**Kick-off: four-way pallet shuttle**

Our customer rents out warehouse equipment. It needs a low battery-driven rail cart that runs under a stored pallet, lifts it, carries it out of the lane and leaves along the main aisle without turning round. Units move between sites, are driven by people who are new to them, and get stranded and knocked about. We plan 300 a year.

**The rack (fixed)**
- Rails are 50 mm wide. Centre to centre they are 930 mm apart in the lane and 964 mm apart in the aisle.
- Aisle rails lie 9 mm below the lane rails. At each aisle rail the lane rail is broken for 87 mm: 15 inside the aisle rail, its 50, and 22 outside.
- Stored pallets (1,200 x 1,000 mm) have their undersides 150 mm above the lane rails. Keep 15 mm free beneath them when passing, and lift them at least 15 mm.
- Position codes and charging contacts lie between the rails. Charging needs no attendant.

**Targets**
- Payload: 1,500 kg.
- Size: at most 1,350 mm along the lane and 1,100 mm across.
- Mass: at most 350 kg.
- Speed, both directions: at least 1.4 m/s empty and 0.7 m/s loaded.
- Lifting a pallet: within 3 s. Changing from lane to aisle travel with it aboard: within 5 s.
- Stop from loaded speed: within 0.5 m.
- Two hours of loaded driving on one charge.

**Use**
- Dry indoor warehouses, with dust, pallet splinters and loose nails.
- People must be able to stop it by hand from either long side: a controlled stop, then power removed (stop category 1, IEC 60204-1).
- A unit with a flat battery must be recoverable from either end of a lane.
- It must be possible to hoist it into upper rack levels.
- Depot fitters must be able to replace worn running parts with ordinary workshop tools.

## Design

**1. Loads at the limits**

I size for a full pallet on a 350 kg shuttle: 1,850 kg × 9.81 = 18.1 kN. Eight lane wheels would carry 2.3 kN each, four aisle wheels 4.5 kN each. Height is the tightest limit. The top must stay below 150 − 15 = 135 mm over the lane rail, with everything else underneath.

**2. Two sets of wheels, one of which moves**

Steering wheels would have to be lifted off their rails before they could turn. I use fixed lane wheels and a second set, at right angles, on a vertically sliding carrier at each end.

Four lane wheels would be simpler, but a 102 mm wheel drops into an 87 mm rail break until the aisle rail stops it, 9 mm down on its tread or 3 mm on a guide flange. With eight wheels in pairs 109.5 mm apart, only one wheel per side is ever over a break.

The outer lane wheels have 114 mm guide flanges, which pass 3 mm above the aisle rails. The aisle wheels' flanges run in the 22 mm breaks outside their rails.

**3. One crank drive for pallet and wheels**

Separate drives for pallet and carriers would need a second motor, brake and gear train, though the two movements never coincide. Hydraulics would add oil and hoses to a rental unit. Instead, each corner has one crankshaft with two 27 mm cranks, one under the lifting strip and one in the carrier. Three states lie 120° apart: strips up, strips down, aisle wheels down.

- A crank rises 27 × (1 + cos 60°) = 40.5 mm. The strip rests on the frame for the last 0.5, so it lifts 40.
- The carrier descends 15 mm to its rail, then raises the body 25.5 mm.
- With a pallet up, or on the aisle wheels, the loaded cranks stand at dead centre, so the motor rests while the shuttle travels.

The wheel change needs most torque: 18.1 kN × 0.027 m = 490 N m, against 520 rated for all four cranks. A 750 W servo motor drives them through a 100:1 planetary reducer, duplex chains (13 to 17 teeth) and gears (21 to 45), 280:1 in all. That gives 64°/s, or 1.9 s per state before ramps. At 490 N m each lift chain pulls 3.3 kN and breaks at 31.

The crank rollers' 12 mm studs bend by 4.5 kN × 9 mm / 170 mm³ = 240 MPa. They are plain where they enter the crank, so no thread lies in that bending.

**4. One travel motor for twelve wheels**

A motor for each direction would leave one idle. One 1,000 W motor drives a bevel gearbox, 10:1 for the lane and 9:1 for the aisle. Telescopic universal shafts follow the carriers.

- Speed: 300 rpm × π × 0.102 m = 1.6 m/s in the lane. The aisle wheels could reach 1.66, so the controller limits both to 1.6, and to 0.8 loaded.
- Rolling drag, assumed at 2 %: 363 N, or 18.5 N m at the lane wheels against 30 rated, and 17 against 27 in the aisle.
- Stopping: the 89 N m peak gives 1,745 N, which stops 1,850 kg from 0.8 m/s in 0.34 m. The aisle needs 0.35 m.

Chains drive the wheels. The pair pitch is 11.5 chain pitches, so 17-tooth sprockets take exactly 40 links without an idler. The longer chains have adjustable acetal rings.

**5. Fitting it under 135 mm**

From the rail upward come the floor at 2 to 6 mm, the cover at 116 to 117.5 and the lowered strips at 120 to 132. The 90 mm reducer lies between floor and cover. Each strip is 12 mm S355 with a 20 x 25 mm welded rib. Four posts guide the two strips in 60 mm bronze bushes.

**6. A bolted frame**

A welded frame would need machining as one large piece after welding. I bolt together 15 and 20 mm S355 plates, each bored before assembly, on a 4 mm floor.

The carrier cranks overhang the end plates by 87 mm to mid-plate and twist each corner by 4.54 kN × 87 mm = 395 N m. Four class 12.9 M10 screws, tightened to 80 N m, hold an estimated 464 N m by friction. The joint faces therefore stay free of powder. In a quick stop the leading aisle tyre bears 5.7 kN and its crank 4.54 + 1.16 × 260 / 349 = 5.4 kN, or 470 N m: too much. Each corner needs more or larger screws, worked out with the scatter of their preload.

**7. Stranded, hoisted and knocked**

- Each end has a socket for a spare pack, which wakes a flat shuttle and frees its brakes, and two M8 threads for towing eyes. Deep in a lane, under stored pallets, no hand reaches either. Each end must therefore get a coupling that a second shuttle can drive onto, to feed the flat one and draw it out; its room within the 1,350 mm and its strength have to be worked out.
- Plug screws in the strips make way for four M10 hoisting eyes.
- Rubber wipers keep splinters from under the lowered strips. Deck plates cover cranks and chains when the strips are up.
- A stop button in each long side acts on both channels of a safety relay. It orders a quick stop; a second later it removes drive torque, contactor and brake power.

Motors, boards and sensors all stand on the frame, so no cable crosses a moving joint. Leads run over the chain guards and a bridge, and through ducts under the lift shafts. The charging pad and code reader look through the floor.

**Making 300 a year**

- Shell, brackets and guards: DC01, laser-cut and folded where needed, without press tools. Bends have a radius of one thickness.
- Frame and carrier plates: S355, laser-cut, then bored on the mill.
- Hubs, housings and travel sprockets: C45, turned. The lift chains' sprockets are turned from 42CrMo4. All sprocket teeth are milled and induction hardened.
- Axles, posts and cranks: 42CrMo4. Lift gears: 16MnCr5, hobbed and case hardened.
- Gear cases, post blocks and carrier spacers: 6061-T6, sawn or milled.
- Lane treads: TPU, moulded onto grooved hubs.
- Bought: motors, gearboxes, universal shafts, chains, bearings, cam rollers, slide rails, aisle tyres, battery, drives, controls and sensors.

**Assembly and service**

1. Build up the lift partition, set it on the floor, then add lift shafts, travel partition, drive shaft and lift chains.
2. Add universal shafts, end plates, gears and cranks.
3. Pin both lift shafts through their timing holes, set the idlers, then tighten the locking bushes.
4. Fit the side plates with their wheels, and close the lane chains in the open middle bay.
5. Add carriers, bumpers, electrics and battery.
6. Fit covers and shell, then lower the strips into their bushes.

For service, the right shoulder comes off and the centre cover slides out under the lowered strips. With the fascia and the wheel's cover disc off, a lane wheel is held by one end screw.

**Check against the brief**

The model that follows still lacks the stronger frame corners of section 6 and the rescue coupling of section 7, and can't be released without them.

| Target | Verdict |
|---|---|
| 1,500 kg | Lifting met by calculation for a centred pallet: 490 N m of 520 rated, 780 peak. Frame corners not met in a quick stop (section 6). Off-centre loads to be worked out. Load test to follow |
| 1,350 x 1,100 mm | Met without the rescue coupling: 1,206 x 986 over screw heads. Length with it still to be worked out |
| 350 kg | 290 kg budgeted, about 308 estimated from the pieces; to be weighed |
| 15 mm under and over | Met: 18 mm free, 22 mm lift, less about 0.5 mm of strip bow |
| 1.4 and 0.7 m/s | Met by gearing: 1.6 and 0.8 |
| 3 s and 5 s | About 2 and 4 s (one state and two); to be tested |
| Stop in 0.5 m | 0.35 m plus reaction time; to be tested |
| Two hours | 1,536 Wh at about 450 W gives 3.4 h; to be tested |
| Crossings | On nominal rails the lane flanges clear by 3 mm, the aisle flanges by 11. The wheel beside a break briefly carries about 5 kN, twice its share, so tread stress is to be worked out and tread life tested |
| Category 1 stop | Provided on both sides; to be validated |
| Charging, hoisting | Provided; to be tested. In a straight pull, two of the four eyes alone bear 460 kg |
| Recovery | Provided within arm's reach of the shuttle, to be tested; not met deep in a lane |
| Workshop repair | Lane wheels come off with hand tools. For an aisle tyre, the bumper and the outer carrier plate come off and a press is needed, so spare hubs must come with tyres pressed on. Times to be tested |
| Dust, nails, knocks | The crankshafts' ball bearings are sealed; all others, the wheels' included, must be ordered sealed (2RS) too. 6 mm bumpers back the shell's ends. The open aisle chains need a trial with nails, the bumpers a sum for a loaded knock of 592 J |
| New drivers | Not shown: operating screens are still to be designed and tried on newcomers |

**Weak spots**

- Lift torque has only 6 % in hand at the mass limit. The frame corners have 17 % in steady travel and none in a quick stop, so they must change.
- In a quick stop the leading aisle tyres may briefly see about 5.7 kN, above their 520 kg rating. This stays open: the tyre maker must agree to this, or the wheels need stronger tyres.
- The short pair chains cannot be tensioned and are changed at 1 % wear.
- Lift chain wear shifts the cranks' timing, so every tensioning includes pinning the shafts again.

design.py (build123d, millimetres) builds the pieces and their assembly, and ends with product, the parts list, where each made piece names the folder of its shop programs. Its other words: bodies: what moves as one, the first standing still; joins: how the copies of a body hold; joints: a tree, each at 0 in the pose drawn; stops: copies that meet at the end of a range; loops: pins that close a linkage; couples: gears, screws, belts and cables; followers: pushed along until they touch; rolls: how it runs on the floor; cables: drawn only; order: each copy with the way it comes from, and how far; show: about six seconds of the product at work; along: threaded on before the wire is fixed; carries: the load of its use; yearly: how many are made in a year; spec: the ratings, loads, sizes and flows of such a product; drives: what moves each axis; tools: tool points with their payload. Part 1 of 4:

FILE: design.py
"""Four-way pallet shuttle for 1,500 kg. X is the storage lane, Y the main aisle.

Heights are over the top of the lane rail. One motor turns all twelve wheels. A second turns four
crankshafts through three states, 120 degrees apart: strips up, strips down, aisle wheels down.
Every screw and stud goes in with medium threadlocker, and each gear case with flange sealant.
"""

from collections import defaultdict
from contextlib import contextmanager
from functools import cache
from math import acos, atan2, cos, degrees, dist, pi, radians, sin, sqrt, tan
from typing import NamedTuple

from build123d import *


BOTH = (-1, 1)
UP, DOWN = (0, 0, 1), (0, 0, -1)
BASE = (Align.CENTER, Align.CENTER, Align.MIN)
LEAD = 0.5                                  # lead-in on shaft ends, bores and seats

# ---- Standard parts
PITCH = {2.5: 0.45, 3: 0.5, 4: 0.7, 5: 0.8, 6: 1, 8: 1.25, 10: 1.5}
TAP_DRILL = {2.5: 2.05, 3: 2.5, 4: 3.3, 5: 4.2, 6: 5, 8: 6.8, 10: 8.5}
CLEARANCE = {2.5: 2.9, 3: 3.4, 4: 4.5, 5: 5.5, 6: 6.6, 8: 9, 10: 11}
CAP_HEAD = {3: (5.5, 2.5), 4: (7, 3), 5: (8.5, 4), 6: (10, 5), 8: (13, 6), 10: (16, 8)}   # across, key
HEX_HEAD = {8: (13, 5.3)}                   # ISO 4017: across the flats, high
COUNTERBORE = {5: 10, 6: 11, 8: 15, 10: 18}
SUNK_HEAD = 2.24                            # ISO 10642 head, times the thread
BEARINGS = {6004: (20, 42, 12), 6005: (25, 47, 12), 6205: (25, 52, 15), 6206: (30, 62, 16)}
GRIP = 0.01                                 # by which a seat is tight on a bearing's outer ring
SEATS = {number: outside - GRIP for number, (_, outside, _) in BEARINGS.items()}
DOWEL_SLIP = 6.03                           # paired dowels are pressed into one piece, and slide into holes so wide in the other
KEYS = {20: (6, 6, 3.5), 22: (6, 6, 3.5), 25: (8, 7, 4), 30: (8, 7, 4)}   # DIN 6885 by shaft: wide, high, sunk


class Chain(NamedTuple):
    """Roller chain to ISO 606."""
    pitch: float
    roller: float
    tooth: float
    inner: float
    wide: float
    high: float
    strands: tuple = (0,)

    def radius(self, teeth):
        return self.pitch / 2 / sin(pi / teeth)

    def tip(self, teeth):
        return round(2 * self.radius(teeth) + 0.54 * self.roller, 1)

    def relief(self):
        """How wide and how high each side of a tooth is rounded off, with one pitch for the radius."""
        wide = round(0.13 * self.pitch, 2)
        return wide, sqrt(wide * (2 * self.pitch - wide))


# Prestretched chains with oiled sintered bushes. Each connecting link has its clip on the side away from the plate.
TRAVEL_CHAIN = Chain(9.525, 6.35, 5.3, 5.72, 13.5, 8.2)     # 06B-1; its clip stands out 3.3
LIFT_CHAIN = Chain(12.7, 8.51, 7, 7.75, 31, 11.8, (-6.96, 6.96))   # 08B-2, 31 kN for a pull of 3.2; its clip stands out 3.9
CLAMP_WASHERS = {8: (24, 2), 10: (28, 4)}   # ISO 7093 and DIN 6340

# ---- The rack. Its aisle rails lie 9 under its lane rails, which are broken for 22 beyond them, so that both sets of flanges pass a crossing.
LANE_TRACK, AISLE_TRACK, RAIL_WIDE = 930, 964, 50

# ---- Shell
HALF_LENGTH, HALF_WIDTH = 600, 490
FASCIA_T, FASCIA_TOP, FASCIA_KNEE, FASCIA_FOOT, FASCIA_BACK = 2, 120, 104, 11, 409
FASCIA_END, FASCIA_CORNER, KNEE_ANGLE = 485.5, 488, 30
WING_ANGLE, WING_LENGTH, WING_TOP, WING_FOOT = 30, 128, 102, 27
ARCH = ((382, FASCIA_FOOT), (369, 25), (369, 72))           # outer side of a wheel opening: x, height
ARCH_TOP = (339, 181)
VENT_TOP, VENT_ANGLE, VENT_LENGTH, VENT_HALF = 66, 40, 36, (144.5, 104)
VENT_SLOTS, VENT_SLANT, VENT_WIDE, VENT_RUN = (49, 81, 113), 27, 13, (7, 31)
WINDOW_HALF, WINDOW_SILL, BUTTON_Z, BUTTON_D = (100, 116, 102), 89.5, 93, 40
WINDOW_BROW = 3.5                           # the window stops short of the top bend
FASCIA_SCREWS = [(e * 415, z) for e in BOTH for z in (32, 86)]
DECK_SCREWS = [e * (35 + 141 * k) for e in BOTH for k in range(3)]
SHOULDER_T, SHOULDER_TOP, SHOULDER_HALF = 2, 123, 423
LIP_X, LIP_ANGLE, LIP_LENGTH = 503, 7, 27
FACET_ANGLE, FACET_LENGTH, FACET_SPAN = 50, 25, (9, 133.5)
SLOT_X, SLOT_WIDE, SHORT_SLOTS, SHORT_SLOT, LONG_SLOT = 538, 12, (143, 164, 185), 12, (205, 270)
SHOULDER_SCREWS = [(y, 65) for y in (-385, -130, 130, 385)]
COVER_T, COVER_HALF, DECK_HALF = 1.5, (484, 296), 520       # the seam between cover and deck lies under a strip
TONGUE, TONGUE_SCREW, HAND_HOLE = (586, 128), (575, 110), (30, 100)   # the cover is held and gripped under the right shoulder
PANEL_T, PANEL_Y, PANEL_HALF, PANEL_Z = 3, 468, 125, (66, 116)
PANEL_SCREWS = [(e * x, 73) for e in BOTH for x in (26, 115)]   # the inner pair takes a blow on the button
EYE_X, EYE_Z, EYE_OFFSET, EYE_PITCH = -30, 97, 20, 25.4     # obstacle sensor: screws, then its lens
AERIAL_X, AERIAL_Z, KEY_D = 62, 101, 16                     # the aerial covers the hole that takes the key switch on the far side

# ---- Lifting strips
STRIP_Y, STRIP_Z, STRIP_T, STRIP_HALF, STRIP_WIDE, STRIP_CLIP = 349, 120, 12, 542, 118, (22, 16)
CLUSTER_X, CLUSTER_PITCH, CLUSTER_SUNK = 315, 24, 3
HOIST_THREAD, HOIST_MOUTH = 10, 15          # a plug screw in the middle of each cluster makes way for a DIN 580 hoisting eye
WIPER_T, WIPER_HIGH, WIPER_HALF = 2, 13.5, 412
WIPER_SCREWS = [260 * (k - 1.5) + 10 * j for k in range(4) for j in BOTH]
LIFT, OVERTRAVEL = 40, 1
FOOT_X, HEEL_X, FOOT_WIDE, FOOT_ARM = 295, (344, 367.5), 65, 20
RIB_HALF, RIB_SIZE, RIB_OFFSET = FOOT_X - 2, (20, 25), 37   # with it a strip bows 0.5 under 750 kg
RIB_Y, RIB_PLAY, RIB_STEP = STRIP_Y - RIB_OFFSET, 2.5, (89, 103.5)
REST_Y = (330, 385)                         # the end plates bear the lowered strips here
POST_X, POST_D, POST_FLANGE, POST_CIRCLE, POST_FOOT = 132, 25, (52, 10), 38, 9
POST_PLAY = 0.3                             # the loaded strip splays each post by 0.13
BUSH_D, BUSH_FLANGE, BUSH_LONG = 32, (39, 3.5), 60
BLOCK_SIZE, BLOCK_SCREWS = (50, 45, BUSH_LONG - BUSH_FLANGE[1]), [(y, z) for y in (-16, 16) for z in (7, 21, 35)]

# ---- Frame
FLOOR_Z, FLOOR_T, DECK_Z = 6, 4, 116
SIDE_Y, SIDE_T, SIDE_HALF = 413, 15, 480
END_X, END_T = 385, 20
PARTITION_X, PARTITION_T = 90, 15
END_OUT, PARTITION_OUT, SIDE_OUT = END_X + END_T, PARTITION_X + PARTITION_T, SIDE_Y + SIDE_T
END_MID, PARTITION_MID = END_X + END_T / 2, PARTITION_X + PARTITION_T / 2
CORNER_SCREWS, CORNER_DOWELS = (17, 35, 59, 77), (47, 96)
CORNER_THREAD, CORNER_TAPPED, CORNER_DRILLED = 10, 17.5, 20   # class 12.9, tightened to 80 N m on bare faces: their grip holds the end plate against the overhung cranks
PARTITION_SCREWS, PARTITION_DOWEL, PARTITION_TAB = (36, 108), 47, (30.5, 52.5)   # the tab reaches through the lane chain's loop
FLOOR_SCREWS = (-330, -45, 45, 330)
BUMPER_T, BUMPER_Z, BUMPER_X = 6, (30, 100), HALF_LENGTH - SHOULDER_T
BUMPER_SCREWS, BUMPER_HORN = [(469, z) for z in (42, 88)], (530, 565)
SHELF_WIDE, SHELF_X = 30, 566               # two tabs of the right bumper bear the cover's tongue
END_EYE_Y, END_EYE_Z = 320, 70              # the obstacle sensor at the near corner, the rescue socket at the far one
PALLET_EYE_Y, PALLET_EYE_Z, BRACKET_T = 218, 104, 2.5       # the cover slides out 2 over this sensor
TOW_POINTS = [(s * 385, 43) for s in BOTH]  # M8 threads for DIN 580 towing eyes
BRACKET_SCREWS, PALLET_EYE_SCREWS = [(y, 85) for y in (-8, 8)], (566, 578)
RANGE_Y, RANGE_Z, RANGE_TILT = 40, 78, 10   # its beam passes under a carried pallet and meets a stored one's middle block 0.4 to 1.2 m ahead
RANGE_SIZE, RANGE_BACK = (12, 32, 20), 14   # the pallet distance sensor, and its middle behind the bumper
RANGE_SCREWS = [(14, 10 * k) for k in BOTH] # in its bracket's foot
CLIP_PITCH, CLIP_Z, CLIP_REACH, CLIP_T = 95, 56, 8, 2       # clips hold its lead against the bumper

GUARD_T, GUARD_TOP, GUARD_HALF, GUARD_WIDE, GUARD_GAP = 2, 94, 370, 29.5, 160   # over the lane chains
GUARD_SCREWS = [(e * x, 107) for e in BOTH for x in (195, 355)]
BRIDGE_Z, BRIDGE_X, BRIDGE_Y, BRIDGE_FOOT = 95, (-338, -42), (-22, 21, 63), 24   # over the long lift chain and a universal shaft
BRIDGE_SCREWS = [(-PARTITION_MID, y) for y in (31, 52)]
BRIDGE_FOOT_SCREW = (BRIDGE_X[0] + BRIDGE_FOOT - 8, sum(BRIDGE_Y[1:]) / 2)
DUCT_X, DUCT_HALF, DUCT_Y, DUCT_TOP = -224, 64, (268, 360), 83   # takes the leads under a lay shaft, and up outside the strip's rib
DUCT_WINDOW, DUCT_TIES, DUCT_SCREWS = (54, 18, 50), (60, 74), [(58 * k, 0) for k in BOTH]   # half its width, sill and brow; heights of the ties

# ---- Lane wheels
WHEEL_D, WHEEL_WIDE, HUB_D = 102, 48, 93
FLANGE_D, FLANGE_T, FLANGE_PLAY = 114, 6, 2   # the outer wheels are flanged, and guide it on the lane rails
GROOVE, GROOVE_PITCH = (6, 1.5), 14         # three grooves in each rim key the tread
RAIL = (FLANGE_D - WHEEL_D) / 2             # off its rails the shuttle stands on those flanges
AXLE_Z, AXLE_D = WHEEL_D / 2, 25
INNER_X, PAIR_PITCH = 204, 11.5 * TRAVEL_CHAIN.pitch
WHEELS_X = (-INNER_X - PAIR_PITCH, -INNER_X, INNER_X, INNER_X + PAIR_PITCH)
WHEEL_TURNS = (11, 9, 5, -2)
DISC_D, DISC_T, DISC_CIRCLE = 85.6, 2, 78
HOUSING_D, HOUSING_LONG, HOUSING_FLANGE, HOUSING_CIRCLE = 62, 44, (96, 5), 80
HUB_CUP, HUB_BOSS, HUB_SHIM, HEAD_T = 18, 21, 2, 3
TEETH, SPROCKET_LONG, ROWS = 17, 31, (10, 28.35)
TENSIONER_D, TENSIONER_CORE, TENSIONER_LONG = 20, 14, 35.5
WASHERS = {"End washer M8": (8, 36, 6), "End washer M6": (6, 28, 4.5), "Crank washer": (8, 32, 5)}   # countersunk: screw, across, thick

# ---- Travel drive
DRIVE_Z, LANE_RATIO, AISLE_RATIO = 48, 10, 9
TRAVEL_MOTOR_Y, TRAVEL_MOTOR_LONG = -95, 190
MOTOR_SIZE, MOTOR_SPIGOT, MOTOR_CIRCLE, MOTOR_SHAFT, MOTOR_FLANGE = 80, 70, 90, (19, 35), 10   # 80 mm servo flange
GEARBOX, GEARBOX_SPIGOT = ((-42, PARTITION_X), (-140, 50), (FLOOR_Z + 2, 88)), 8   # it hangs in the bore that centres the motor
STUB_D, JOINTS_X, JOINT_PIN, JOINT_BORE = 16, (152, 338), 30, 19   # DIN 808 joints, 16 x 32, both inside the frame
SPRING_PIN = 6, 3                           # ISO 8748 pins hold the joints' hubs: outside and inside as fitted; 6.2 to 6.4 across when free
NECK_D, NECK_PLAY = 20, 3                   # only the input shaft's neck passes the end plate

# ---- Lift drive
THROW, CRANK_Z, CRANK_T, CRANK_D, CRANK_HEX, STATE = 27, 61, 15, 30, 24, 120
CRANKS_X = (END_X - 1, 458)                 # the backs of the strip's crank and the carrier's
CRANK_BOSS = 39, 5                          # an end screw clamps it against the bearing's inner ring
ROLLER_D, ROLLER_WIDE, ROLLER_COLLAR = 30, 14, 2
SHANK_D, SHANK_LONG, SHANK_PLAY = 12, 14, 0.01   # a cam follower's plain h7 stud bears in an H7 hole of its crank
SHANK_NECK, SHANK_NECK_Z = (11, 3.4), -CRANK_T / 2   # a set screw in the crank's eye holds it by this neck: across, wide
MODULE, GEAR_TEETH, PINION_TEETH, BACKLASH = 2, 45, 21, 0.1
GEAR_FACE, GEAR_LONG, PINION_LONG, PINION_SEAT, COLLAR_LONG = 22, 29, 24, 20.5, 3
GEAR_CENTRES = MODULE * (GEAR_TEETH + PINION_TEETH) / 2
LAY_D, LAY_Z, LAY_FLOAT = 20, 72.5, 0.5     # its left pinion and its sprocket locate it between two bearings; only the right end floats
LAY_SPAN = -END_OUT - PINION_SEAT, END_OUT + PINION_SEAT + LAY_FLOAT
LAY_Y = STRIP_Y - sqrt(GEAR_CENTRES ** 2 - (LAY_Z - CRANK_Z) ** 2)
LAY_TEETH, LIFT_TEETH, LIFT_ROWS = 17, 13, (-71, -35)
CHAIN_DRIFT = 0.2                           # a lift chain runs toward one side of its play on the teeth
LIFT_KEY = sum(LIFT_ROWS) / 2, 56           # the lift's keys bear 90 to 110 MPa at the rated load
LOCK_D, LOCK_LONG, LOCK_GRIP = 38, 21, 0.02 # a keyless bush clamps each lay sprocket at any angle, with 245 N m for the 120 it carries
TIMING_X, TIMING_D = 200, 5                 # a rod through lay shaft and floor holds each side's cranks at strips down while its bush is tightened
IDLER_D, IDLER_WIDE = 30, 15                # NATR10 track rollers, one on each strand, on the runs that are slack while a pallet rises
LONG_IDLER_Y, LONG_IDLER_RANGE = -133, (71, 100)            # on the long chain's upper run; it takes up 1 % of wear, and bears 0.8 to 1.7 kN in a wheel change
SLIDE_Y, SLIDE_RANGE = 220, (21, 46)        # under the short chain's lower run; it takes up 2 %, and bears 0.9 to 2.8 kN
SLIDE_SIZE, SLIDE_TONGUE, SLIDE_PLAY = (80, 60, 10), (30, 24), 0.5   # its slide's flange, and the tongue that runs in a window of the partition
SLIDE_BOLTS, SLIDE_BOLT_Z, DRAW_Z = (-28, 28), 60, 100      # two bolts clamp the slide; a draw screw hangs it from the partition's top
REDUCER_Y, REDUCER_Z = 114.3, 55.5
MOTOR_WINDOW = 118, 83                      # in the end plate: the lift motor draws back into it, off its reducer, and swings out sideways
REDUCER_RATIO, REDUCER_LONG, LIFT_MOTOR_LONG = 100, 125, 150
REDUCER_SIZE, REDUCER_SPIGOT, REDUCER_CIRCLE, REDUCER_SHAFT = 90, 80, 100, (25, 82)
REDUCER_SHOULDER = 35, 9.5
CASE_DEEP, CASE_LOW, CASE_HIGH, CASE_STEP, CASE_ROOM = 26.5, 28.5, 51, 38, (48.5, 25)
CASE_LONG_SCREWS, CASE_SHORT_SCREWS = [(-44, 36 * k) for k in BOTH], [(47, 36 * k) for k in BOTH]
CASE_DOWELS = [(58, 30 * k) for k in BOTH]
SWITCH_R, SWITCH_PITCH = 47, 14             # one inductive switch for each state, 2 mm from the crank's eye

# ---- Carriers
AISLE_D, AISLE_HUB_D, AISLE_WIDE, AISLE_CLEAR = 95, 70, 53, 6   # raised, the treads are 15 over their own rails; lowered, they cover the rails' whole width
AISLE_BAND_D, AISLE_GRIP = 78, 0.08         # a press-on tyre's steel band, and its grip on the hub: H7/t6, 0.045 to 0.094
AISLE_FLANGE, AISLE_PLAY = (105, 5), 3      # the flanges run outside the aisle rails
AISLE_X = (AISLE_TRACK + RAIL_WIDE) / 2 + AISLE_PLAY - AISLE_WIDE
AISLE_Y, AISLE_Z, INPUT_Z = 260, AISLE_CLEAR + AISLE_D / 2, 68
CARRIER_T, CARRIER_Z, INNER_PLATE, OUTER_PLATE = 20, (24, 100), (435, 300), (517, 392)   # lowered, plates and chains pass 8 over the lane rails
CARRIER_GAP, AXLE_FLOAT = OUTER_PLATE[0] - INNER_PLATE[0] - CARRIER_T, 0.4
RELIEF_R, RELIEF_Z = 25, 86                 # the outer plate dips under the pallet sensor in one wide arc
SPACER_Y, SPACER_SIZE, SPACER_SCREWS, SPACER_DOWEL = 188, (30, 70), (38, 88), 57
SLIDER_Y, SLIDER_Z, SLIDER_PITCH, RAIL_SCREWS = 196, 75, 32, (31, 91)   # 20 mm profile rail
SLOT_Z, SLOT_DEEP, SLOT_PLAY = CRANK_Z + THROW * cos(radians(STATE / 2)), 15.5, 0.2
SLOT_BLOCK = 70, 65, OUTER_PLATE[0] - CRANKS_X[1] - CRANK_T - ROLLER_COLLAR
SLOT_SCREWS, SLOT_DOWELS = [(y, z) for y in (-24, 24) for z in (47, 84)], [(y, 65) for y in (-24, 24)]

# ---- Electrics
LUG_T = 4
BATTERY, BATTERY_AT, BATTERY_LUGS = (270, 240, 106), (245, 148), (246, 216)
TRAY, TRAY_T, TRAY_AT, TRAY_SCREWS = (250, 230), 4, (-250, -147), (234, 214)
BOARD, BOARD_T, BOARD_AT, BOARD_HIGH = (180, 70), 1.6, (-245, -224), 10
BOARD_POSTS, POST_HOLE = [(e * x, s * 17) for x in (25.5, 85) for e in BOTH for s in BOTH], 3.2
SOCKET_PITCH, SOCKET_ROW = 17, 27
UNITS = {                                   # body, then where each stands and how far it is turned
    "Servo drive": ((140, 90, 48), [(215, -205, 0), (-215, 218, 180)]),
    "Fuse": ((56, 30, 30), [(40, 226, 90)]),
    "Contactor": ((44, 44, 60), [(40, 150, 90)]),
    "Terminal block": ((48, 44, 40), [(51, 84, 0)]),
    "Charging pad": ((80, 56, 24), [(52, -215, 90)]),
    "Charge relay": ((44, 40, 36), [(48, 347, 0)]),
    "Code reader": ((50, 50, 40), [(345, -211, 90)]),
    "Controller": ((120, 76, 50), [(-205, -78, 0)]),
    "Radio": ((60, 50, 28), [(-325, -82, 0)]),
    "Safety relay": ((90, 23, 70), [(-185, -142, 0)]),
    "Converter": ((90, 56, 35), [(-312, -150, 0)]),
}
TERMINALS = {                               # sockets and studs on each unit's top
    "Servo drive": {"power": (-50, -17), "motor": (25, 5), "encoder": (65, -32), "bus in": (-15, 25), "bus out": (0, 5), "stop": (-42, 20)},
    "Fuse": {"in": (14, 0), "out": (-14, 0), "tap": (-14, -10)},
    "Contactor": {"in": (12, 0), "out": (-12, 0), "coil": (0, -15)},
    "Terminal block": {"plus": (-11, 14), "minus": (17, 14), "travel": (17, -14), "lift": (-17, -14), "converter": (3, -14)},
    "Charging pad": {"out": (-20, 12)},
    "Charge relay": {"battery": (10, -10), "pad": (-14, -10), "left": (-14, 5), "right": (6, 5), "coil": (17, 5)},
    "Code reader": {"out": (0, 0)},
    "Controller": {"travel": (45, 18), "lift": (5, 18), "radio": (-45, -4), "board": (-50, -27)},
    "Radio": {"data": (20, 0), "aerial": (-15, -13)},
    "Safety relay": {"coil": (35, 0), "travel": (24, 0), "lift": (14, 0), "reset": (5, 0), "far stop": (-7, 0), "near stop": (-20, 0), "board": (-37, 0)},
    "Converter": {"plus": (27, 15), "minus": (37, 15), "out": (-33, -15)},
}
ON_TRAY = ("Controller", "Radio", "Safety relay", "Converter")
WINDOWS = {"Charging pad": (70, 44), "Code reader": (36, 36)}   # these two work through the floor


# ======== Ways of drawing

def ring(circle, count=4, start=45, centre=(0, 0)):
    """Points on a bolt circle."""
    turns = [radians(start + 360 * k / count) for k in range(count)]
    return [(centre[0] + circle / 2 * cos(a), centre[1] + circle / 2 * sin(a)) for a in turns]


def corners(size, centre=(0, 0)):
    return [(centre[0] + i * size[0] / 2, centre[1] + j * size[1] / 2) for i in BOTH for j in BOTH]


def outline(points, radius=0):
    """A face through corner points; a third number rounds that corner, radius rounds the others."""
    face = Face(Wire.make_polygon([p[:2] for p in points]))
    face = face if face.normal_at().Z > 0 else -face
    for p in points:
        if r := (p[2] if len(p) > 2 else radius):
            face = face.fillet_2d(r, [face.vertices().sort_by_distance(p[:2])[0]])
    return face


def mirrored(half):
    """The whole of an outline from its half at +X."""
    return [*half, *[(-p[0], *p[1:]) for p in reversed(half)]]


def disc(d, centre=(0, 0)):
    return Face(Wire.make_circle(d / 2, Plane((*centre, 0))))


def window(size, centre=(0, 0), radius=3):
    a, b, c, d = corners(size, centre)
    return outline([a, c, d, b], radius)


def pierced(face, openings):
    return face.cut(*openings).face()


def wraps(circles):
    """For each circle of a belt: itself, the next, the direction in which the belt meets it, and the angle of wrap."""
    pairs = list(zip(circles, circles[1:] + circles[:1]))
    out = [atan2(b[1] - a[1], b[0] - a[0]) - acos((a[2] - b[2]) / dist(a[:2], b[:2])) for a, b in pairs]
    return [(a, b, came, (leaves - came) % (2 * pi) - 2 * pi * (a[2] < 0)) for (a, b), came, leaves in zip(pairs, out[-1:] + out, out)]


def on_circle(circle, angle):
    return circle[0] + circle[2] * cos(angle), circle[1] + circle[2] * sin(angle)


def wrapped(circles):
    """The face that a belt encloses round circles (x, y, r), taken anticlockwise; one with a negative radius presses on its back."""
    edges = []
    for a, b, came, wrap in wraps(circles):
        edges += [Edge.make_three_point_arc(*[on_circle(a, came + wrap * k / 2) for k in range(3)]), Edge.make_line(on_circle(a, came + wrap), on_circle(b, came + wrap))]
    return Face(Wire(edges))


class Loop(NamedTuple):
    """A chain on two sprockets (along, height, teeth), with an idler (along, diameter) on its upper run or under its lower one."""
    chain: Chain
    links: int
    first: tuple
    second: tuple
    idler: tuple = ()
    under: bool = False

    def long(self):
        return round(self.links * self.chain.pitch)

    def circles(self, height):
        first, second = [(along, z, self.chain.radius(teeth)) for along, z, teeth in (self.first, self.second)]
        idler = [(self.idler[0], height, -(self.idler[1] + self.chain.high) / 2)] if self.idler else []
        return [first, *idler, second] if self.under else [first, second, *idler]

    def links_round(self, height):
        rolled = {along: teeth * self.chain.pitch / 2 / pi for along, _, teeth in (self.first, self.second)}
        return sum(rolled.get(a[0], a[2]) * wrap + dist(on_circle(a, came + wrap), on_circle(b, came + wrap)) for a, b, came, wrap in wraps(self.circles(height))) / self.chain.pitch

    def taut(self):
        """The idler's height on a new chain."""
        low, high = SLIDE_RANGE if self.under else (46, 98)
        return min((k / 10 for k in range(10 * low, 10 * high)), key=lambda height: abs(self.links_round(height) - self.links))


LANE_LOOP = Loop(TRAVEL_CHAIN, 60, (0, DRIVE_Z, TEETH), (INNER_X, AXLE_Z, TEETH), (46, TENSIONER_D))
PAIR_LOOP = Loop(TRAVEL_CHAIN, 40, (0, AXLE_Z, TEETH), (PAIR_PITCH, AXLE_Z, TEETH))   # too short for an idler; it is changed at 1 % of wear
AISLE_LOOP = Loop(TRAVEL_CHAIN, 72, (0, INPUT_Z, TEETH), (AISLE_Y, AISLE_Z, TEETH), (62, TENSIONER_D))
SHORT_LOOP = Loop(LIFT_CHAIN, 42, (0, REDUCER_Z, LIFT_TEETH), (LAY_Y - REDUCER_Y, LAY_Z, LAY_TEETH), (SLIDE_Y - REDUCER_Y, IDLER_D), under=True)
LONG_LOOP = Loop(LIFT_CHAIN, 78, (0, REDUCER_Z, LIFT_TEETH), (LAY_Y + REDUCER_Y, LAY_Z, LAY_TEETH), (REDUCER_Y - LONG_IDLER_Y, IDLER_D))


class Bore(NamedTuple):
    """A machined hole: drill, tap, ream, a seat that is bored, or a slot."""
    kind: str
    at: tuple
    along: tuple
    d: float
    depth: float
    pilot: float = 0        # how deep a blind hole is drilled; 0 goes through
    sink: float = 0         # countersink, across
    step: tuple = ()        # counterbore: across, deep
    run: float = 0          # how far a slot goes on along Y


def on_face(points, z):
    return [(x, y, z) for x, y in points]


def clear(size, points, along, depth, sunk=False, bored=0):
    """Clearance holes to ISO 273: plain, countersunk, counterbored, or countersunk below the face."""
    sink = sunk * round(SUNK_HEAD * size, 2)
    step = (sink or COUNTERBORE[size], bored) if bored else ()
    return [Bore("drill", p, along, CLEARANCE[size], depth, 0, sink, step) for p in points]


def tapped(size, points, along, depth, blind=True):
    return [Bore("tap", p, along, size, depth, blind * round(depth + 2.5 * PITCH[size], 1)) for p in points]


def reamed(d, points, along, depth, blind=True, spare=1):
    return [Bore("ream", p, along, d, depth, blind * (depth + spare), round(d) + 2 * LEAD) for p in points]


def seats(d, points, along, depth):
    return [Bore("seat", p, along, d, depth, 0, d + 2 * LEAD) for p in points]


def cut_bores(bores):
    """Takes the holes out of the part that is being built."""
    tools = []
    for b in bores:
        if b.run:
            tools.append(Solid.extrude(Pos(b.at) * Pos(Y=b.run / 2) * Rot(Z=90) * oval(b.run + b.d, b.d), Vector(b.along) * b.depth))
            continue
        r = b.d / 2
        mouth = [(b.step[0] / 2, 0), (b.step[0] / 2, b.step[1]), (r, b.step[1] + max(b.sink / 2 - r, 0))] if b.step else [(b.sink / 2, 0), (r, b.sink / 2 - r)] if b.sink else [(r, 0)]
        core = {"tap": TAP_DRILL.get(b.d, 0), "ream": round(b.d - 0.2, 1)}.get(b.kind, b.d) / 2
        tip = [(core, b.depth), (core, b.pilot), (0, b.pilot + core / tan(radians(59)))] if b.pilot else [(0, b.depth)]
        section = Face(Wire.make_polygon([(x, 0, z) for x, z in dict.fromkeys([(0, 0), *mouth, (r, b.depth), *tip])]))
        tools.append(Plane(b.at, z_dir=b.along) * Solid.revolve(section, 360, Axis.Z))
    add(tools, mode=Mode.SUBTRACT)


def stepped(*steps, inside=False, start=0, lead=LEAD):
    """A turned contour as (diameter, z) from steps (diameter, length), with a lead-in on each outer corner."""
    way, z, points = -1 if inside else 1, start, []
    for k, (d, length) in enumerate(steps):
        before, after = (j not in range(len(steps)) or way * (d - steps[j][0]) > 4 * lead for j in (k - 1, k + 1))
        points += [(d - 2 * way * lead, z), (d, z + lead)] if before else [(d, z)]
        z += length
        points += [(d, z - lead), (d - 2 * way * lead, z)] if after else [(d, z)]
    return points


def revolved(outer, inner=()):
    """Adds a turned body about Z to the part that is being built."""
    inner = inner or [(0, outer[0][1]), (0, outer[-1][1])]
    revolve(Face(Wire.make_polygon([(d / 2, 0, z) for d, z in [*outer, *reversed(inner)]])), Axis.Z)


def oval(long, wide):
    return wrapped([(k * (long - wide) / 2, 0, wide / 2) for k in BOTH])


def keyseat(d, place):
    """The floor of the pocket for a key in a shaft along Z, on its +X side."""
    return Plane((d / 2 - KEYS[d][2], 0, place), UP, (1, 0, 0)).location


def cut_keyseats(d, keys):
    for place, long in keys:
        extrude(keyseat(d, place) * oval(long, KEYS[d][0]), KEYS[d][1], dir=(1, 0, 0), mode=Mode.SUBTRACT)


def keyway_top(d):
    return d / 2 + KEYS[d][1] - KEYS[d][2] + 0.3


def cut_keyway(d, long):
    """The broached keyway of a hub, on its +X side."""
    Box(keyway_top(d), KEYS[d][0], 3 * long, align=(Align.MIN, Align.CENTER, Align.CENTER), mode=Mode.SUBTRACT)


def tooth_gap(chain, teeth):
    """Half of the gap on +X of a sprocket, midway between ISO 606's smallest and largest: root, end of the seat, a point of the flank, tip; then both radii."""
    r, tip, d = chain.radius(teeth), chain.tip(teeth) / 2, chain.roller
    seat, flank = round(0.505 * d + 0.069 * d ** (1 / 3) / 2, 2), round((0.12 * (teeth + 2) + 0.008 * (teeth ** 2 + 180)) * d / 2, 1)
    seating = radians(130 - 90 / teeth)
    edge, centre = (Vector(on_circle((r, 0, reach), pi - seating / 2)) for reach in (seat, seat + flank))
    turn = atan2(centre.Y, centre.X) - acos((tip ** 2 + centre.length ** 2 - flank ** 2) / (2 * tip * centre.length))
    crest = Vector(on_circle((0, 0, tip), turn))
    return Vector(r - seat, 0), edge, centre + ((edge + crest) / 2 - centre).normalized() * flank, crest, seat, flank


def cut_gaps(edges, teeth, long):
    """Cuts the gap between two teeth, drawn from tip to tip on +X, all round the part that is being built."""
    a, b = edges[0] @ 0, edges[-1] @ 1
    gap = Face(Wire([*edges, *Wire.make_polygon([b, b * 1.1, a * 1.1, a], close=False).edges()]))
    tool = Solid.extrude(Pos(Z=-1) * gap, (0, 0, long + 2))
    add([tool.rotate(Axis.Z, 360 * k / teeth) for k in range(teeth)], mode=Mode.SUBTRACT)


def cut_sprocket_teeth(chain, teeth, long):
    root, edge, flank, crest, *_ = tooth_gap(chain, teeth)
    flip, arc = lambda p: Vector(p.X, -p.Y), Edge.make_three_point_arc
    cut_gaps([arc(flip(crest), flip(flank), flip(edge)), arc(flip(edge), root, edge), arc(edge, flank, crest)], teeth, long)


def cut_side_relief(chain, teeth, middles):
    """Rounds off both sides of the rims at those heights, to lead the link plates in."""
    (wide, high), tip = chain.relief(), chain.tip(teeth) / 2
    for z, k in [(middle + k * chain.tooth / 2, k) for middle in middles for k in BOTH]:
        with BuildSketch(Plane.XZ, mode=Mode.PRIVATE) as section:
            with BuildLine():
                RadiusArc((tip - high, z), (tip, z - k * wide), k * chain.pitch)
                Polyline((tip, z - k * wide), (tip + 1, z - k * wide), (tip + 1, z + k), (tip - high, z + k), (tip - high, z))
            make_face()
        revolve(section.sketch.faces(), Axis.Z, mode=Mode.SUBTRACT)


def cut_gear_teeth(teeth, long):
    """Involute teeth of 20 degrees, with a tooth on +X."""
    pitch, involute = MODULE * teeth / 2, lambda a: tan(a) - a
    base, root, tip = pitch * cos(radians(20)), pitch - 1.25 * MODULE, pitch + MODULE + 0.2
    half = lambda r: pi / 2 / teeth + BACKLASH / 2 / pitch - involute(radians(20)) + involute(acos(min(base / r, 1)))
    spot = lambda r, a: Vector(r * cos(pi / teeth + a), r * sin(pi / teeth + a))
    foot = root + 0.45 * MODULE
    radii = [foot + (tip - foot) * k / 6 for k in range(7)]
    land = half(foot) - 0.4 * MODULE / root
    flank = lambda k: Edge.make_spline([spot(r, k * half(r)) for r in radii[::k]])
    fillet_ = lambda k: Edge.make_three_point_arc(spot(root, k * land), spot(root + 0.14 * MODULE, k * (0.3 * land + 0.7 * half(foot))), spot(foot, k * half(foot)))
    cut_gaps([flank(-1), fillet_(-1), Edge.make_line(spot(root, -land), spot(root, land)), fillet_(1), flank(1)], teeth, long)


class Bend(NamedTuple):
    """A bend of one thickness' radius along a to b in the blank; the flange lies to its left and folds up."""
    a: tuple
    b: tuple
    angle: float


K_FACTOR = 0.38


def allowance(angle, t):
    return radians(angle) * (1 + K_FACTOR) * t


def deduction(angle, t):
    """How much shorter the blank is than the two outside legs of a bend."""
    return 4 * t * tan(radians(angle / 2)) - allowance(angle, t)


def folded(blank, t, bends):
    """Adds the blank, folded from its face on the right of the first bend, to the part that is being built."""
    frames = [Plane((*b.a, 0), Vector(b.b) - Vector(b.a), UP).location for b in bends]
    zones = [f * window((dist(b.a, b.b), allowance(b.angle, t)), (dist(b.a, b.b) / 2, 0), 0) for f, b in zip(frames, bends)]
    panels = (blank.cut(*zones)).faces()
    beside = lambda point: min(range(len(panels)), key=lambda k: panels[k].distance_to(point))
    lies, solids = {}, []
    for bend, frame_, zone in zip(bends, frames, zones):
        half = allowance(bend.angle, t) / 2
        hinge = Axis((0, -half, 2 * t), (1, 0, 0))
        swing = frame_ * Pos(0, -half, 2 * t) * Rot(X=bend.angle) * Pos(0, -half, -2 * t) * frame_.inverse()
        for strip in (blank & zone).faces():
            box = (frame_.inverse() * strip).bounding_box()
            root, flange = (beside((frame_ * Pos(box.center().X, k * (half + 0.1))).position) for k in BOTH)
            lies[flange] = lies.setdefault(root, Location()) * swing
            section = Face(Wire.make_polygon([(box.min.X, -half, 0), (box.max.X, -half, 0), (box.max.X, -half, t), (box.min.X, -half, t)]))
            solids.append(lies[root] * frame_ * Solid.revolve(section, bend.angle, hinge))
    add(solids + [place * Solid.extrude(panels[k], (0, 0, t)) for k, place in lies.items()])


def plate(blank, t, bores=()):
    with BuildPart() as part:
        extrude(blank, t, dir=UP)
        if bores:
            cut_bores(bores)
    return part.part


def sheet(blank, t, bends, bores=()):
    with BuildPart() as part:
        folded(blank, t, bends)
        if bores:
            cut_bores(bores)
    return part.part


# ======== Shell

KNEE_LEG = (FASCIA_TOP - FASCIA_KNEE) / cos(radians(KNEE_ANGLE))
TOP_LEG = HALF_WIDTH - KNEE_LEG * sin(radians(KNEE_ANGLE)) - FASCIA_BACK
TOP_BEND = TOP_LEG - deduction(90 - KNEE_ANGLE, FASCIA_T) / 2
KNEE_BEND = TOP_BEND + KNEE_LEG - deduction(90 - KNEE_ANGLE, FASCIA_T) / 2 - deduction(KNEE_ANGLE, FASCIA_T) / 2
WING_BEND = FASCIA_CORNER - deduction(WING_ANGLE, FASCIA_T) / 2


def fascia_at(z):
    """Where a height on the upright face lies in the fascia's blank."""
    return KNEE_BEND - deduction(KNEE_ANGLE, FASCIA_T) / 2 + FASCIA_KNEE - z


VENT_BEND = fascia_at(VENT_TOP) - deduction(VENT_ANGLE, FASCIA_T) / 2
FASCIA_BENDS = [
    Bend((-FASCIA_END, TOP_BEND), (FASCIA_END, TOP_BEND), 90 - KNEE_ANGLE),
    Bend((-FASCIA_END, KNEE_BEND), (FASCIA_END, KNEE_BEND), KNEE_ANGLE),
    Bend((-VENT_HALF[0], VENT_BEND), (VENT_HALF[0], VENT_BEND), VENT_ANGLE),
    Bend((WING_BEND, fascia_at(FASCIA_FOOT)), (WING_BEND, fascia_at(WING_TOP)), WING_ANGLE),
    Bend((-WING_BEND, fascia_at(WING_TOP)), (-WING_BEND, fascia_at(FASCIA_FOOT)), WING_ANGLE),
]


def fascia_blank():
    wing = WING_BEND + WING_LENGTH - deduction(WING_ANGLE, FASCIA_T) / 2
    vent = lambda run: VENT_BEND - deduction(VENT_ANGLE, FASCIA_T) / 2 + run
    edge = outline(mirrored([
        (FASCIA_END, 0), (FASCIA_END, fascia_at(WING_TOP)), (wing, fascia_at(WING_TOP), 1), (wing, fascia_at(WING_FOOT), 2),
        (WING_BEND + 1, fascia_at(FASCIA_FOOT)), *[(x, fascia_at(z)) for x, z in ARCH],
        (ARCH_TOP[0], KNEE_BEND + 1), (ARCH_TOP[0], KNEE_BEND - 1.2), (ARCH_TOP[1], KNEE_BEND - 1.2), (ARCH_TOP[1], KNEE_BEND + 1),
        (VENT_HALF[0], VENT_BEND - 1.2), (VENT_HALF[0], VENT_BEND + 1.2), (VENT_HALF[1], vent(VENT_LENGTH), 2)]))
    top, tip, sill = WINDOW_HALF
    opening = outline(mirrored([(top, TOP_BEND + WINDOW_BROW), (tip, KNEE_BEND - 0.9), (tip, KNEE_BEND + 0.9), (sill, fascia_at(WINDOW_SILL))]))
    notch = disc(BUTTON_D + 2, (0, fascia_at(BUTTON_Z))) & window((2 * BUTTON_D, BUTTON_D), (0, fascia_at(BUTTON_Z) + BUTTON_D / 2), 0)
    slots = [outline([(e * (x + i * VENT_WIDE / 2 - VENT_SLANT * j), vent(VENT_RUN[j]), 1.5) for i, j in ((-1, 0), (1, 0), (1, 1), (-1, 1))])
             for e in BOTH for x in VENT_SLOTS]
    screws = [(x, fascia_at(z)) for x, z in FASCIA_SCREWS] + [(x, SIDE_Y + SIDE_T / 2 - FASCIA_BACK) for x in DECK_SCREWS]
    return pierced(edge, [opening, *notch.faces(), *slots, *[disc(6, p) for p in screws]])


@cache
def make_fascia():
    return sheet(fascia_blank(), FASCIA_T, FASCIA_BENDS)


WALL_BEND = HALF_LENGTH - deduction(90, SHOULDER_T) / 2
WALL_HALF, NOTCH = 405, (STRIP_HALF + 3, STRIP_Y - STRIP_WIDE / 2 - 3, STRIP_Y + STRIP_WIDE / 2 + 3)
SHOULDER_EDGE, EAR_TIP = FASCIA_END + 2, 464
END_PORTS = [(s * END_EYE_Y, END_EYE_Z) for s in BOTH]
RANGE_PORT = RANGE_Y, round(RANGE_Z + (RANGE_BACK + BUMPER_T) * tan(radians(RANGE_TILT)), 1)


def facet_at(run, down, side=1):
    """A point of the shoulder's blank: run along the corner facet's bend, down across it."""
    a, back = radians(WING_ANGLE), FACET_LENGTH * cos(radians(FACET_ANGLE)) + deduction(FACET_ANGLE, SHOULDER_T) / 2
    return FASCIA_CORNER + run * cos(a) + (down - back) * sin(a), side * (HALF_WIDTH - run * sin(a) + (down - back) * cos(a))


def wall_at(z):
    return WALL_BEND - deduction(90, SHOULDER_T) / 2 + SHOULDER_TOP - z


SHOULDER_BENDS = [
    Bend((LIP_X, -NOTCH[1]), (LIP_X, NOTCH[1]), LIP_ANGLE),
    Bend((LIP_X + 0.5, NOTCH[2] - 2), (SHOULDER_EDGE + 1.5, EAR_TIP + 2), LIP_ANGLE),
    Bend((SHOULDER_EDGE + 1.5, -EAR_TIP - 2), (LIP_X + 0.5, 2 - NOTCH[2]), LIP_ANGLE),
    Bend(facet_at(FACET_SPAN[0] + 3, 0), facet_at(FACET_SPAN[1], 0), FACET_ANGLE),
    Bend(facet_at(FACET_SPAN[1], 0, -1), facet_at(FACET_SPAN[0] + 3, 0, -1), FACET_ANGLE),
    Bend((WALL_BEND, WALL_HALF), (WALL_BEND, -WALL_HALF), 90),
]


def shoulder_blank():
    hem, first, last = FACET_LENGTH - deduction(FACET_ANGLE, SHOULDER_T) / 2, FACET_SPAN[0] + 3, FACET_SPAN[1]
    ear_root, ear_tip = Vector(SHOULDER_BENDS[1].a), Vector(SHOULDER_BENDS[1].b)
    run = (ear_tip - ear_root).normalized()
    ear = lambda along, out: tuple(ear_root + run * along + Vector(-run.Y, run.X) * out)[:2]
    span = (ear_tip - ear_root).length
    half = [
        (LIP_X - LIP_LENGTH, NOTCH[1], 2), (NOTCH[0] - STRIP_CLIP[0], NOTCH[1]), (NOTCH[0], NOTCH[1] + STRIP_CLIP[1], 4),
        (NOTCH[0], NOTCH[2] - STRIP_CLIP[1], 4), (NOTCH[0] - STRIP_CLIP[0], NOTCH[2]), (LIP_X + 2, NOTCH[2]),
        ear(2, -0.5), ear(2, 0.5), (SHOULDER_EDGE, NOTCH[2]), ear(span - 2, 1), ear(span - 2, -1),
        facet_at(first, -1.5), facet_at(first, 1.5), facet_at(0, hem), (*facet_at(last - 4.5, hem), 1), facet_at(last, 1.5), facet_at(last, -1.5),
        (WALL_BEND - 3, WALL_HALF), (WALL_BEND + 2, WALL_HALF), (wall_at(WING_TOP + 1), SHOULDER_HALF), (wall_at(WING_FOOT), SHOULDER_HALF, 2)]
    edge = outline([*half, *[(p[0], -p[1], *p[2:]) for p in reversed(half)]])
    spans = [(y - SHORT_SLOT / 2, y + SHORT_SLOT / 2) for y in SHORT_SLOTS] + [LONG_SLOT]
    slots = [outline([(SLOT_X + i * SLOT_WIDE / 2, s * (span[j] - i * SLOT_WIDE / 3)) for i, j in ((-1, 0), (1, 0), (1, 1), (-1, 1))])
             for s in BOTH for span in spans]
    return pierced(edge, [*slots, *[disc(d, (wall_at(z), y)) for d, points in ((21, [*END_PORTS, RANGE_PORT]), (10, TOW_POINTS), (6, SHOULDER_SCREWS)) for y, z in points]])


@cache
def make_shoulder():
    return sheet(shoulder_blank(), SHOULDER_T, SHOULDER_BENDS)


COVER_SCREWS = [(TONGUE_SCREW[0], s * TONGUE_SCREW[1]) for s in BOTH]
PLATE_SCREW_Y = {PARTITION_MID: STRIP_Y + 8, END_MID: REST_Y[0] - 12}
PLATE_SCREWS = [(e * x, y) for e in BOTH for x, y in PLATE_SCREW_Y.items()]


def cover_blank():
    (x, y), (tip, half) = COVER_HALF, TONGUE
    edge = outline([(x, -y), (x, -half), (tip, -half), (tip, half), (x, half), (x, y), (-x, y), (-x, -y)], 3)
    return pierced(edge, [window(HAND_HOLE, (tip - HAND_HOLE[0] - 5, 0), 12), *[disc(5, p) for p in COVER_SCREWS]])


@cache
def make_centre_cover():
    """Its left edge is tucked under that shoulder's lip. With the right shoulder off, it unscrews and slides out under the lowered strips."""
    return plate(cover_blank(), COVER_T)


def deck_blank():
    """Open toward the middle, so that it comes out from under a raised strip."""
    inner, outer, rib = COVER_HALF[1] + 1, FASCIA_BACK - 1, RIB_Y + RIB_SIZE[0] / 2 + 2 * RIB_PLAY
    heel, toe, foot, post = HEEL_X[1] + 3, FOOT_X - 3, STRIP_Y + FOOT_WIDE / 2 + 3, POST_FLANGE[0] / 2 + 2
    edge = outline(mirrored([(DECK_HALF, outer), (DECK_HALF, inner), (heel, inner), (heel, foot), (toe, foot), (toe, rib), (POST_X + post, rib),
                             (POST_X + post, STRIP_Y + post, 20), (POST_X - post, STRIP_Y + post, 20), (POST_X - post, rib + RIB_SIZE[0])]), 3)
    rests = [window((END_T + 3, REST_Y[1] - REST_Y[0] + 8), (e * END_MID, sum(REST_Y) / 2), 2) for e in BOTH]
    return pierced(edge, [*rests, *[disc(CLEARANCE[3], p) for p in PLATE_SCREWS]])


@cache
def make_deck_plate():
    """Keeps fingers from the cranks and chains under a raised strip"""
    return plate(deck_blank(), COVER_T)


EYE_SCREWS = [(EYE_X, EYE_Z + k * EYE_PITCH / 2) for k in BOTH]


def panel_blank():
    edge = window((2 * PANEL_HALF, PANEL_Z[1] - PANEL_Z[0]), (0, sum(PANEL_Z) / 2))
    holes = [disc(22.3, (0, BUTTON_Z)), disc(12, (EYE_X - EYE_OFFSET, EYE_Z)), disc(KEY_D + 0.3, (AERIAL_X, AERIAL_Z))]   # IEC 60947 hole for the button
    return pierced(edge, [*holes, *[disc(CLEARANCE[3], p) for p in EYE_SCREWS], *[disc(CLEARANCE[5], p) for p in PANEL_SCREWS]])


@cache
def make_button_panel():
    return plate(panel_blank(), PANEL_T)


# ======== Lifting strips; a strip's +Y side is its inner one

WIPER_Z = STRIP_T / 2 - 1

STRIP_BORES = [
    *clear(5, [p for e in BOTH for p in on_face(corners((CLUSTER_PITCH,) * 2, (e * CLUSTER_X, 0)), STRIP_T)], DOWN, STRIP_T, sunk=True, bored=CLUSTER_SUNK),
    *[Bore("tap", (e * CLUSTER_X, 0, STRIP_T), DOWN, HOIST_THREAD, STRIP_T, sink=HOIST_MOUTH) for e in BOTH],
    *tapped(5, [p for e in BOTH for p in on_face(ring(POST_CIRCLE, centre=(e * POST_X, 0)), 0)], UP, 7.2),
    *tapped(4, [(x, STRIP_WIDE / 2, WIPER_Z) for x in WIPER_SCREWS], (0, -1, 0), 8),
]


def strip_blank():
    x, y = STRIP_HALF, STRIP_WIDE / 2
    return outline(mirrored([(x - STRIP_CLIP[0], -y), (x, STRIP_CLIP[1] - y), (x, y - STRIP_CLIP[1]), (x - STRIP_CLIP[0], y)]), 3)


@cache
def make_lifting_strip():
    """Hoisted by its strips, the shuttle hangs on the end washers of the four posts."""
    return plate(strip_blank(), STRIP_T, STRIP_BORES)


def rib_blank():
    """It passes inside the posts, and steps aside by its own width round the lift chains."""
    inner, outer = (RIB_OFFSET - k * RIB_SIZE[0] / 2 for k in BOTH)
    return outline(mirrored([(RIB_STEP[1], outer - RIB_SIZE[0]), (RIB_STEP[1], outer), (RIB_HALF, outer), (RIB_HALF, inner), (RIB_STEP[0], inner), (RIB_STEP[0], outer)]), 3)


@cache
def make_strip_rib():
    """Stitch welded under the strip from foot to foot, clear of the posts; the strip is straightened before it is drilled."""
    return plate(rib_blank(), RIB_SIZE[1])


def wiper_blank():
    """Rubber lip that keeps splinters from under the lowered strip; only its screws show from outside."""
    edge = window((2 * WIPER_HALF, WIPER_HIGH), (0, STRIP_T - 1 - WIPER_HIGH / 2), 1)
    return pierced(edge, [disc(CLEARANCE[4], (x, WIPER_Z)) for x in WIPER_SCREWS])


@cache
def make_wiper():
    return plate(wiper_blank(), WIPER_T)


FOOT_HIGH = STRIP_Z - (CRANK_Z + THROW + ROLLER_D / 2 - LIFT)
FOOT_SPAN, HEEL_START = (FOOT_X - CLUSTER_X, HEEL_X[1] - CLUSTER_X), HEEL_X[0] - CLUSTER_X
FOOT_BORES = [*tapped(5, on_face(corners((CLUSTER_PITCH,) * 2), 0), DOWN, 13), *clear(HOIST_THREAD, [(0, 0, 0)], DOWN, FOOT_ARM)]
HEEL_RADIUS = 3


@cache
def make_lift_foot():
    """The crank's roller runs under its hardened heel."""
    with BuildPart() as part:
        side = outline([(FOOT_SPAN[0], 0), (FOOT_SPAN[0], -FOOT_ARM), (HEEL_START, -FOOT_ARM, HEEL_RADIUS), (HEEL_START, -FOOT_HIGH), (FOOT_SPAN[1], -FOOT_HIGH), (FOOT_SPAN[1], 0)])
        extrude(Plane.XZ * side, FOOT_WIDE / 2, both=True)
        cut_bores(FOOT_BORES)
    return part.part


POST_LONG = STRIP_Z - POST_FOOT
POST = (stepped(POST_FLANGE, (POST_D - POST_PLAY, POST_LONG - POST_FLANGE[1])), ())
POST_END = tapped(8, [(0, 0, POST_LONG)], DOWN, 16)
POST_BORES = clear(5, on_face(ring(POST_CIRCLE), POST_FLANGE[1]), DOWN, POST_FLANGE[1], sunk=True)


@cache
def make_guide_post():
    with BuildPart() as part:
        revolved(*POST)
        cut_bores(POST_END + POST_BORES)
    return part.part


BLOCK_Z, BLOCK_BACK = STRIP_Z - POST_FLANGE[1] - BUSH_FLANGE[1] - BLOCK_SIZE[2], PARTITION_OUT - POST_X
BLOCK_BORES = [*seats(BUSH_D, [(0, 0, BLOCK_SIZE[2])], DOWN, BLOCK_SIZE[2]),
               *tapped(6, [(BLOCK_BACK, y, z) for y, z in BLOCK_SCREWS], (1, 0, 0), 12)]


@cache
def make_post_block():
    return plate(window(BLOCK_SIZE[:2], (BLOCK_BACK + BLOCK_SIZE[0] / 2, 0), 0), BLOCK_SIZE[2], BLOCK_BORES)


# ======== Frame. A plate's X runs along it, its Y is the height over the rail, and its Z points outward.

def idler_slots(places, wide, low, high, t):
    """An idler is pushed down its slot until the chain is taut, then clamped; that takes up 2 % of wear in an aisle chain, 1 % in the others."""
    return [Bore("slot", (x, low, t), DOWN, wide, t, run=high - low) for x in places]


RING_LONG = TENSIONER_LONG - 2.5
TENSIONER = stepped((TENSIONER_CORE, TENSIONER_LONG - 2), (TENSIONER_CORE + 4, 2)), ()
TENSIONER_END = tapped(8, [(0, 0, 0)], UP, 19)
TENSIONER_RING = stepped((TENSIONER_D, RING_LONG)), stepped((TENSIONER_CORE + 0.2, RING_LONG), inside=True)


@cache
def make_chain_tensioner():
    """The idler's stud, screwed on through a slot in the plate."""
    with BuildPart() as part:
        revolved(*TENSIONER)
        cut_bores(TENSIONER_END)
    return part.part


@cache
def make_tensioner_ring():
    """Rolls on the chain's straight link plates, captive under the stud's rim."""
    return turned(*TENSIONER_RING)


SLIDE_FOOT, ROWS_APART = -SLIDE_TONGUE[1] / 2, LIFT_ROWS[1] - LIFT_ROWS[0]
SLIDE_BORES = [
    *tapped(10, [(0, 0, ROWS_APART)], DOWN, 18),
    *tapped(8, [(0, SLIDE_FOOT, -PARTITION_T / 2)], (0, 1, 0), SLIDE_TONGUE[1], blind=False),
    *[Bore("slot", (x, SLIDE_BOLT_Z - SLIDE_RANGE[1], 0), UP, 10, SLIDE_SIZE[2], run=SLIDE_RANGE[1] - SLIDE_RANGE[0]) for x in SLIDE_BOLTS],
]


@cache
def make_idler_slide():
    """Its flange lies on the partition, and its nose brings the short lift chain's rollers out to their row."""
    with BuildPart() as part:
        extrude(window(SLIDE_SIZE[:2], (0, SLIDE_FOOT + SLIDE_SIZE[1] / 2), 0), SLIDE_SIZE[2], dir=UP)
        extrude(Pos(Z=-PARTITION_T) * window(SLIDE_TONGUE), PARTITION_T + ROWS_APART, dir=UP)
        cut_bores(SLIDE_BORES)
    return part.part


HOUSING_SCREWS = [p for x in WHEELS_X for p in ring(HOUSING_CIRCLE, centre=(x, AXLE_Z))]
SIDE_Z = (FLOOR_Z - FLOOR_T, FASCIA_TOP - FASCIA_T)
SIDE_BORES = [
    *seats(HOUSING_D, [(x, AXLE_Z, SIDE_T) for x in WHEELS_X], DOWN, SIDE_T),
    *tapped(6, on_face(HOUSING_SCREWS, SIDE_T), DOWN, SIDE_T, blind=False),
    *tapped(5, on_face(FASCIA_SCREWS + PANEL_SCREWS, SIDE_T), DOWN, SIDE_T, blind=False),
    *clear(CORNER_THREAD, [(e * END_MID, z, SIDE_T) for e in BOTH for z in CORNER_SCREWS], DOWN, SIDE_T),
    *reamed(6, [(e * x, z, SIDE_T) for e in BOTH for x, z in [(PARTITION_MID, PARTITION_DOWEL), *[(END_MID, z) for z in CORNER_DOWELS]]], DOWN, SIDE_T, blind=False),
    *clear(6, [(e * x, z, SIDE_T) for e in BOTH for x, z in [*[(PARTITION_MID, z) for z in PARTITION_SCREWS], *BUMPER_SCREWS]], DOWN, SIDE_T, bored=7),
    *tapped(4, on_face(GUARD_SCREWS, SIDE_T), DOWN, SIDE_T, blind=False),
    *seats(SEATS[6005], [(0, DRIVE_Z, 0)], UP, BEARINGS[6005][2]),
    Bore("pocket", (0, DRIVE_Z, 0), UP, 38, BEARINGS[6005][2] + 1),
    *idler_slots([e * LANE_LOOP.idler[0] for e in BOTH], 10, 66, 80, SIDE_T),
    *tapped(5, [(x, SIDE_Z[1], SIDE_T / 2) for x in DECK_SCREWS], (0, -1, 0), 10),
]
ROUGH = 2                                   # a bore is first cut this much smaller


def side_blank():
    edge = window((2 * SIDE_HALF, SIDE_Z[1] - SIDE_Z[0]), (0, sum(SIDE_Z) / 2))
    return pierced(edge, [window((150, 12), (0, GUARD_TOP + 2), 5), *[disc(HOUSING_D - ROUGH, (x, AXLE_Z)) for x in WHEELS_X]])


@cache
def make_side_plate():
    return plate(side_blank(), SIDE_T, SIDE_BORES)


def case_point(side, point):
    """Where a point of a gear case lies on the end plate."""
    run = Vector(side * (LAY_Y - STRIP_Y), LAY_Z - CRANK_Z).normalized()
    return side * STRIP_Y + run.X * point[0] - run.Y * point[1], CRANK_Z + run.Y * point[0] + run.X * point[1]


SWITCH_TURNS = (0, STATE, -STATE)
SWITCH_SCREWS = [(STRIP_Y + SWITCH_R * sin(a) + k * SWITCH_PITCH / 2 * cos(a), CRANK_Z + SWITCH_R * cos(a) - k * SWITCH_PITCH / 2 * sin(a))
                 for a in map(radians, SWITCH_TURNS) for k in BOTH]
END_BORES = [
    *seats(SEATS[6206], [(s * STRIP_Y, CRANK_Z, END_T) for s in BOTH], DOWN, BEARINGS[6206][2]),
    *seats(SEATS[6004], [(s * LAY_Y, LAY_Z, END_T) for s in BOTH], DOWN, BEARINGS[6004][2]),
    *tapped(6, [(*case_point(s, p), END_T) for s in BOTH for p in CASE_SHORT_SCREWS + CASE_LONG_SCREWS], DOWN, 11),
    *reamed(DOWEL_SLIP, [(*case_point(s, p), END_T) for s in BOTH for p in CASE_DOWELS], DOWN, 9),
    *clear(6, [(s * SLIDER_Y, z, 0) for s in BOTH for z in RAIL_SCREWS], UP, END_T, bored=9),
    *tapped(3, on_face(SWITCH_SCREWS, 0), UP, 5),
    *[Bore("tap", (s * SIDE_Y, z, END_T / 2), (-s, 0, 0), CORNER_THREAD, CORNER_TAPPED, CORNER_DRILLED) for s in BOTH for z in CORNER_SCREWS],
    *[b for s in BOTH for b in reamed(DOWEL_SLIP, [(s * SIDE_Y, z, END_T / 2) for z in CORNER_DOWELS], (-s, 0, 0), 11, spare=0)],
    *tapped(5, [(y, FLOOR_Z, END_T / 2) for y in FLOOR_SCREWS], (0, 1, 0), 10),
    *tapped(3, [(s * PLATE_SCREW_Y[END_MID], DECK_Z, END_T / 2) for s in BOTH], (0, -1, 0), 8),
]


CARRIER_RANGE = CRANK_Z - THROW - SLOT_Z, CRANK_Z + THROW - SLOT_Z


def end_blank():
    """Bears the cranks' load across to the wheels. The input shaft rises and falls in its slot; cables pass the top corners."""
    near, far = REST_Y
    edge = outline(mirrored([(SIDE_Y, FLOOR_Z), (SIDE_Y, 103), (395, 103, 3), (395, DECK_Z), (far, DECK_Z, 2), (far, STRIP_Z, 1), (near, STRIP_Z, 1), (near, DECK_Z, 2)]))
    wide = NECK_D + 2 * NECK_PLAY
    slot = window((wide, wide + 2 * THROW), (0, INPUT_Z + sum(CARRIER_RANGE) / 2), 12)
    hatch = window(MOTOR_WINDOW, (-REDUCER_Y, REDUCER_Z), 18)
    return pierced(edge, [slot, hatch, *[disc(d, (s * y, z)) for s in BOTH for d, y, z in ((54, STRIP_Y, CRANK_Z), (36, LAY_Y, LAY_Z))]])


@cache
def make_end_plate():
    return plate(end_blank(), END_T, END_BORES)


KEEPERS = [(s * LAY_Y, LAY_Z - 32) for s in BOTH]   # a washer here overlaps the bearing's outer ring
BLOCK_POINTS = [(s * STRIP_Y + y, BLOCK_Z + z) for s in BOTH for y, z in BLOCK_SCREWS]
PARTITION_BORES = [
    *seats(SEATS[6004], [(s * LAY_Y, LAY_Z, PARTITION_T) for s in BOTH], DOWN, BEARINGS[6004][2]),
    *clear(6, on_face(BLOCK_POINTS, PARTITION_T), DOWN, PARTITION_T),
    *tapped(6, on_face(KEEPERS, PARTITION_T), DOWN, PARTITION_T, blind=False),
    *[b for s in BOTH for b in tapped(6, [(s * SIDE_Y, z, PARTITION_T / 2) for z in PARTITION_SCREWS], (-s, 0, 0), 14)],
    *[b for s in BOTH for b in reamed(6, [(s * SIDE_Y, PARTITION_DOWEL, PARTITION_T / 2)], (-s, 0, 0), 11, spare=0)],
    *tapped(5, [(y, FLOOR_Z, PARTITION_T / 2) for y in FLOOR_SCREWS], (0, 1, 0), 10),
    *tapped(3, [(s * PLATE_SCREW_Y[PARTITION_MID], DECK_Z, PARTITION_T / 2) for s in BOTH], (0, -1, 0), 8),
]
MOTOR_AT, REDUCER_AT = (TRAVEL_MOTOR_Y, DRIVE_Z), (-REDUCER_Y, REDUCER_Z)
SLIDE_WINDOW = SLIDE_RANGE[0] + SLIDE_FOOT, SLIDE_RANGE[1] - SLIDE_FOOT
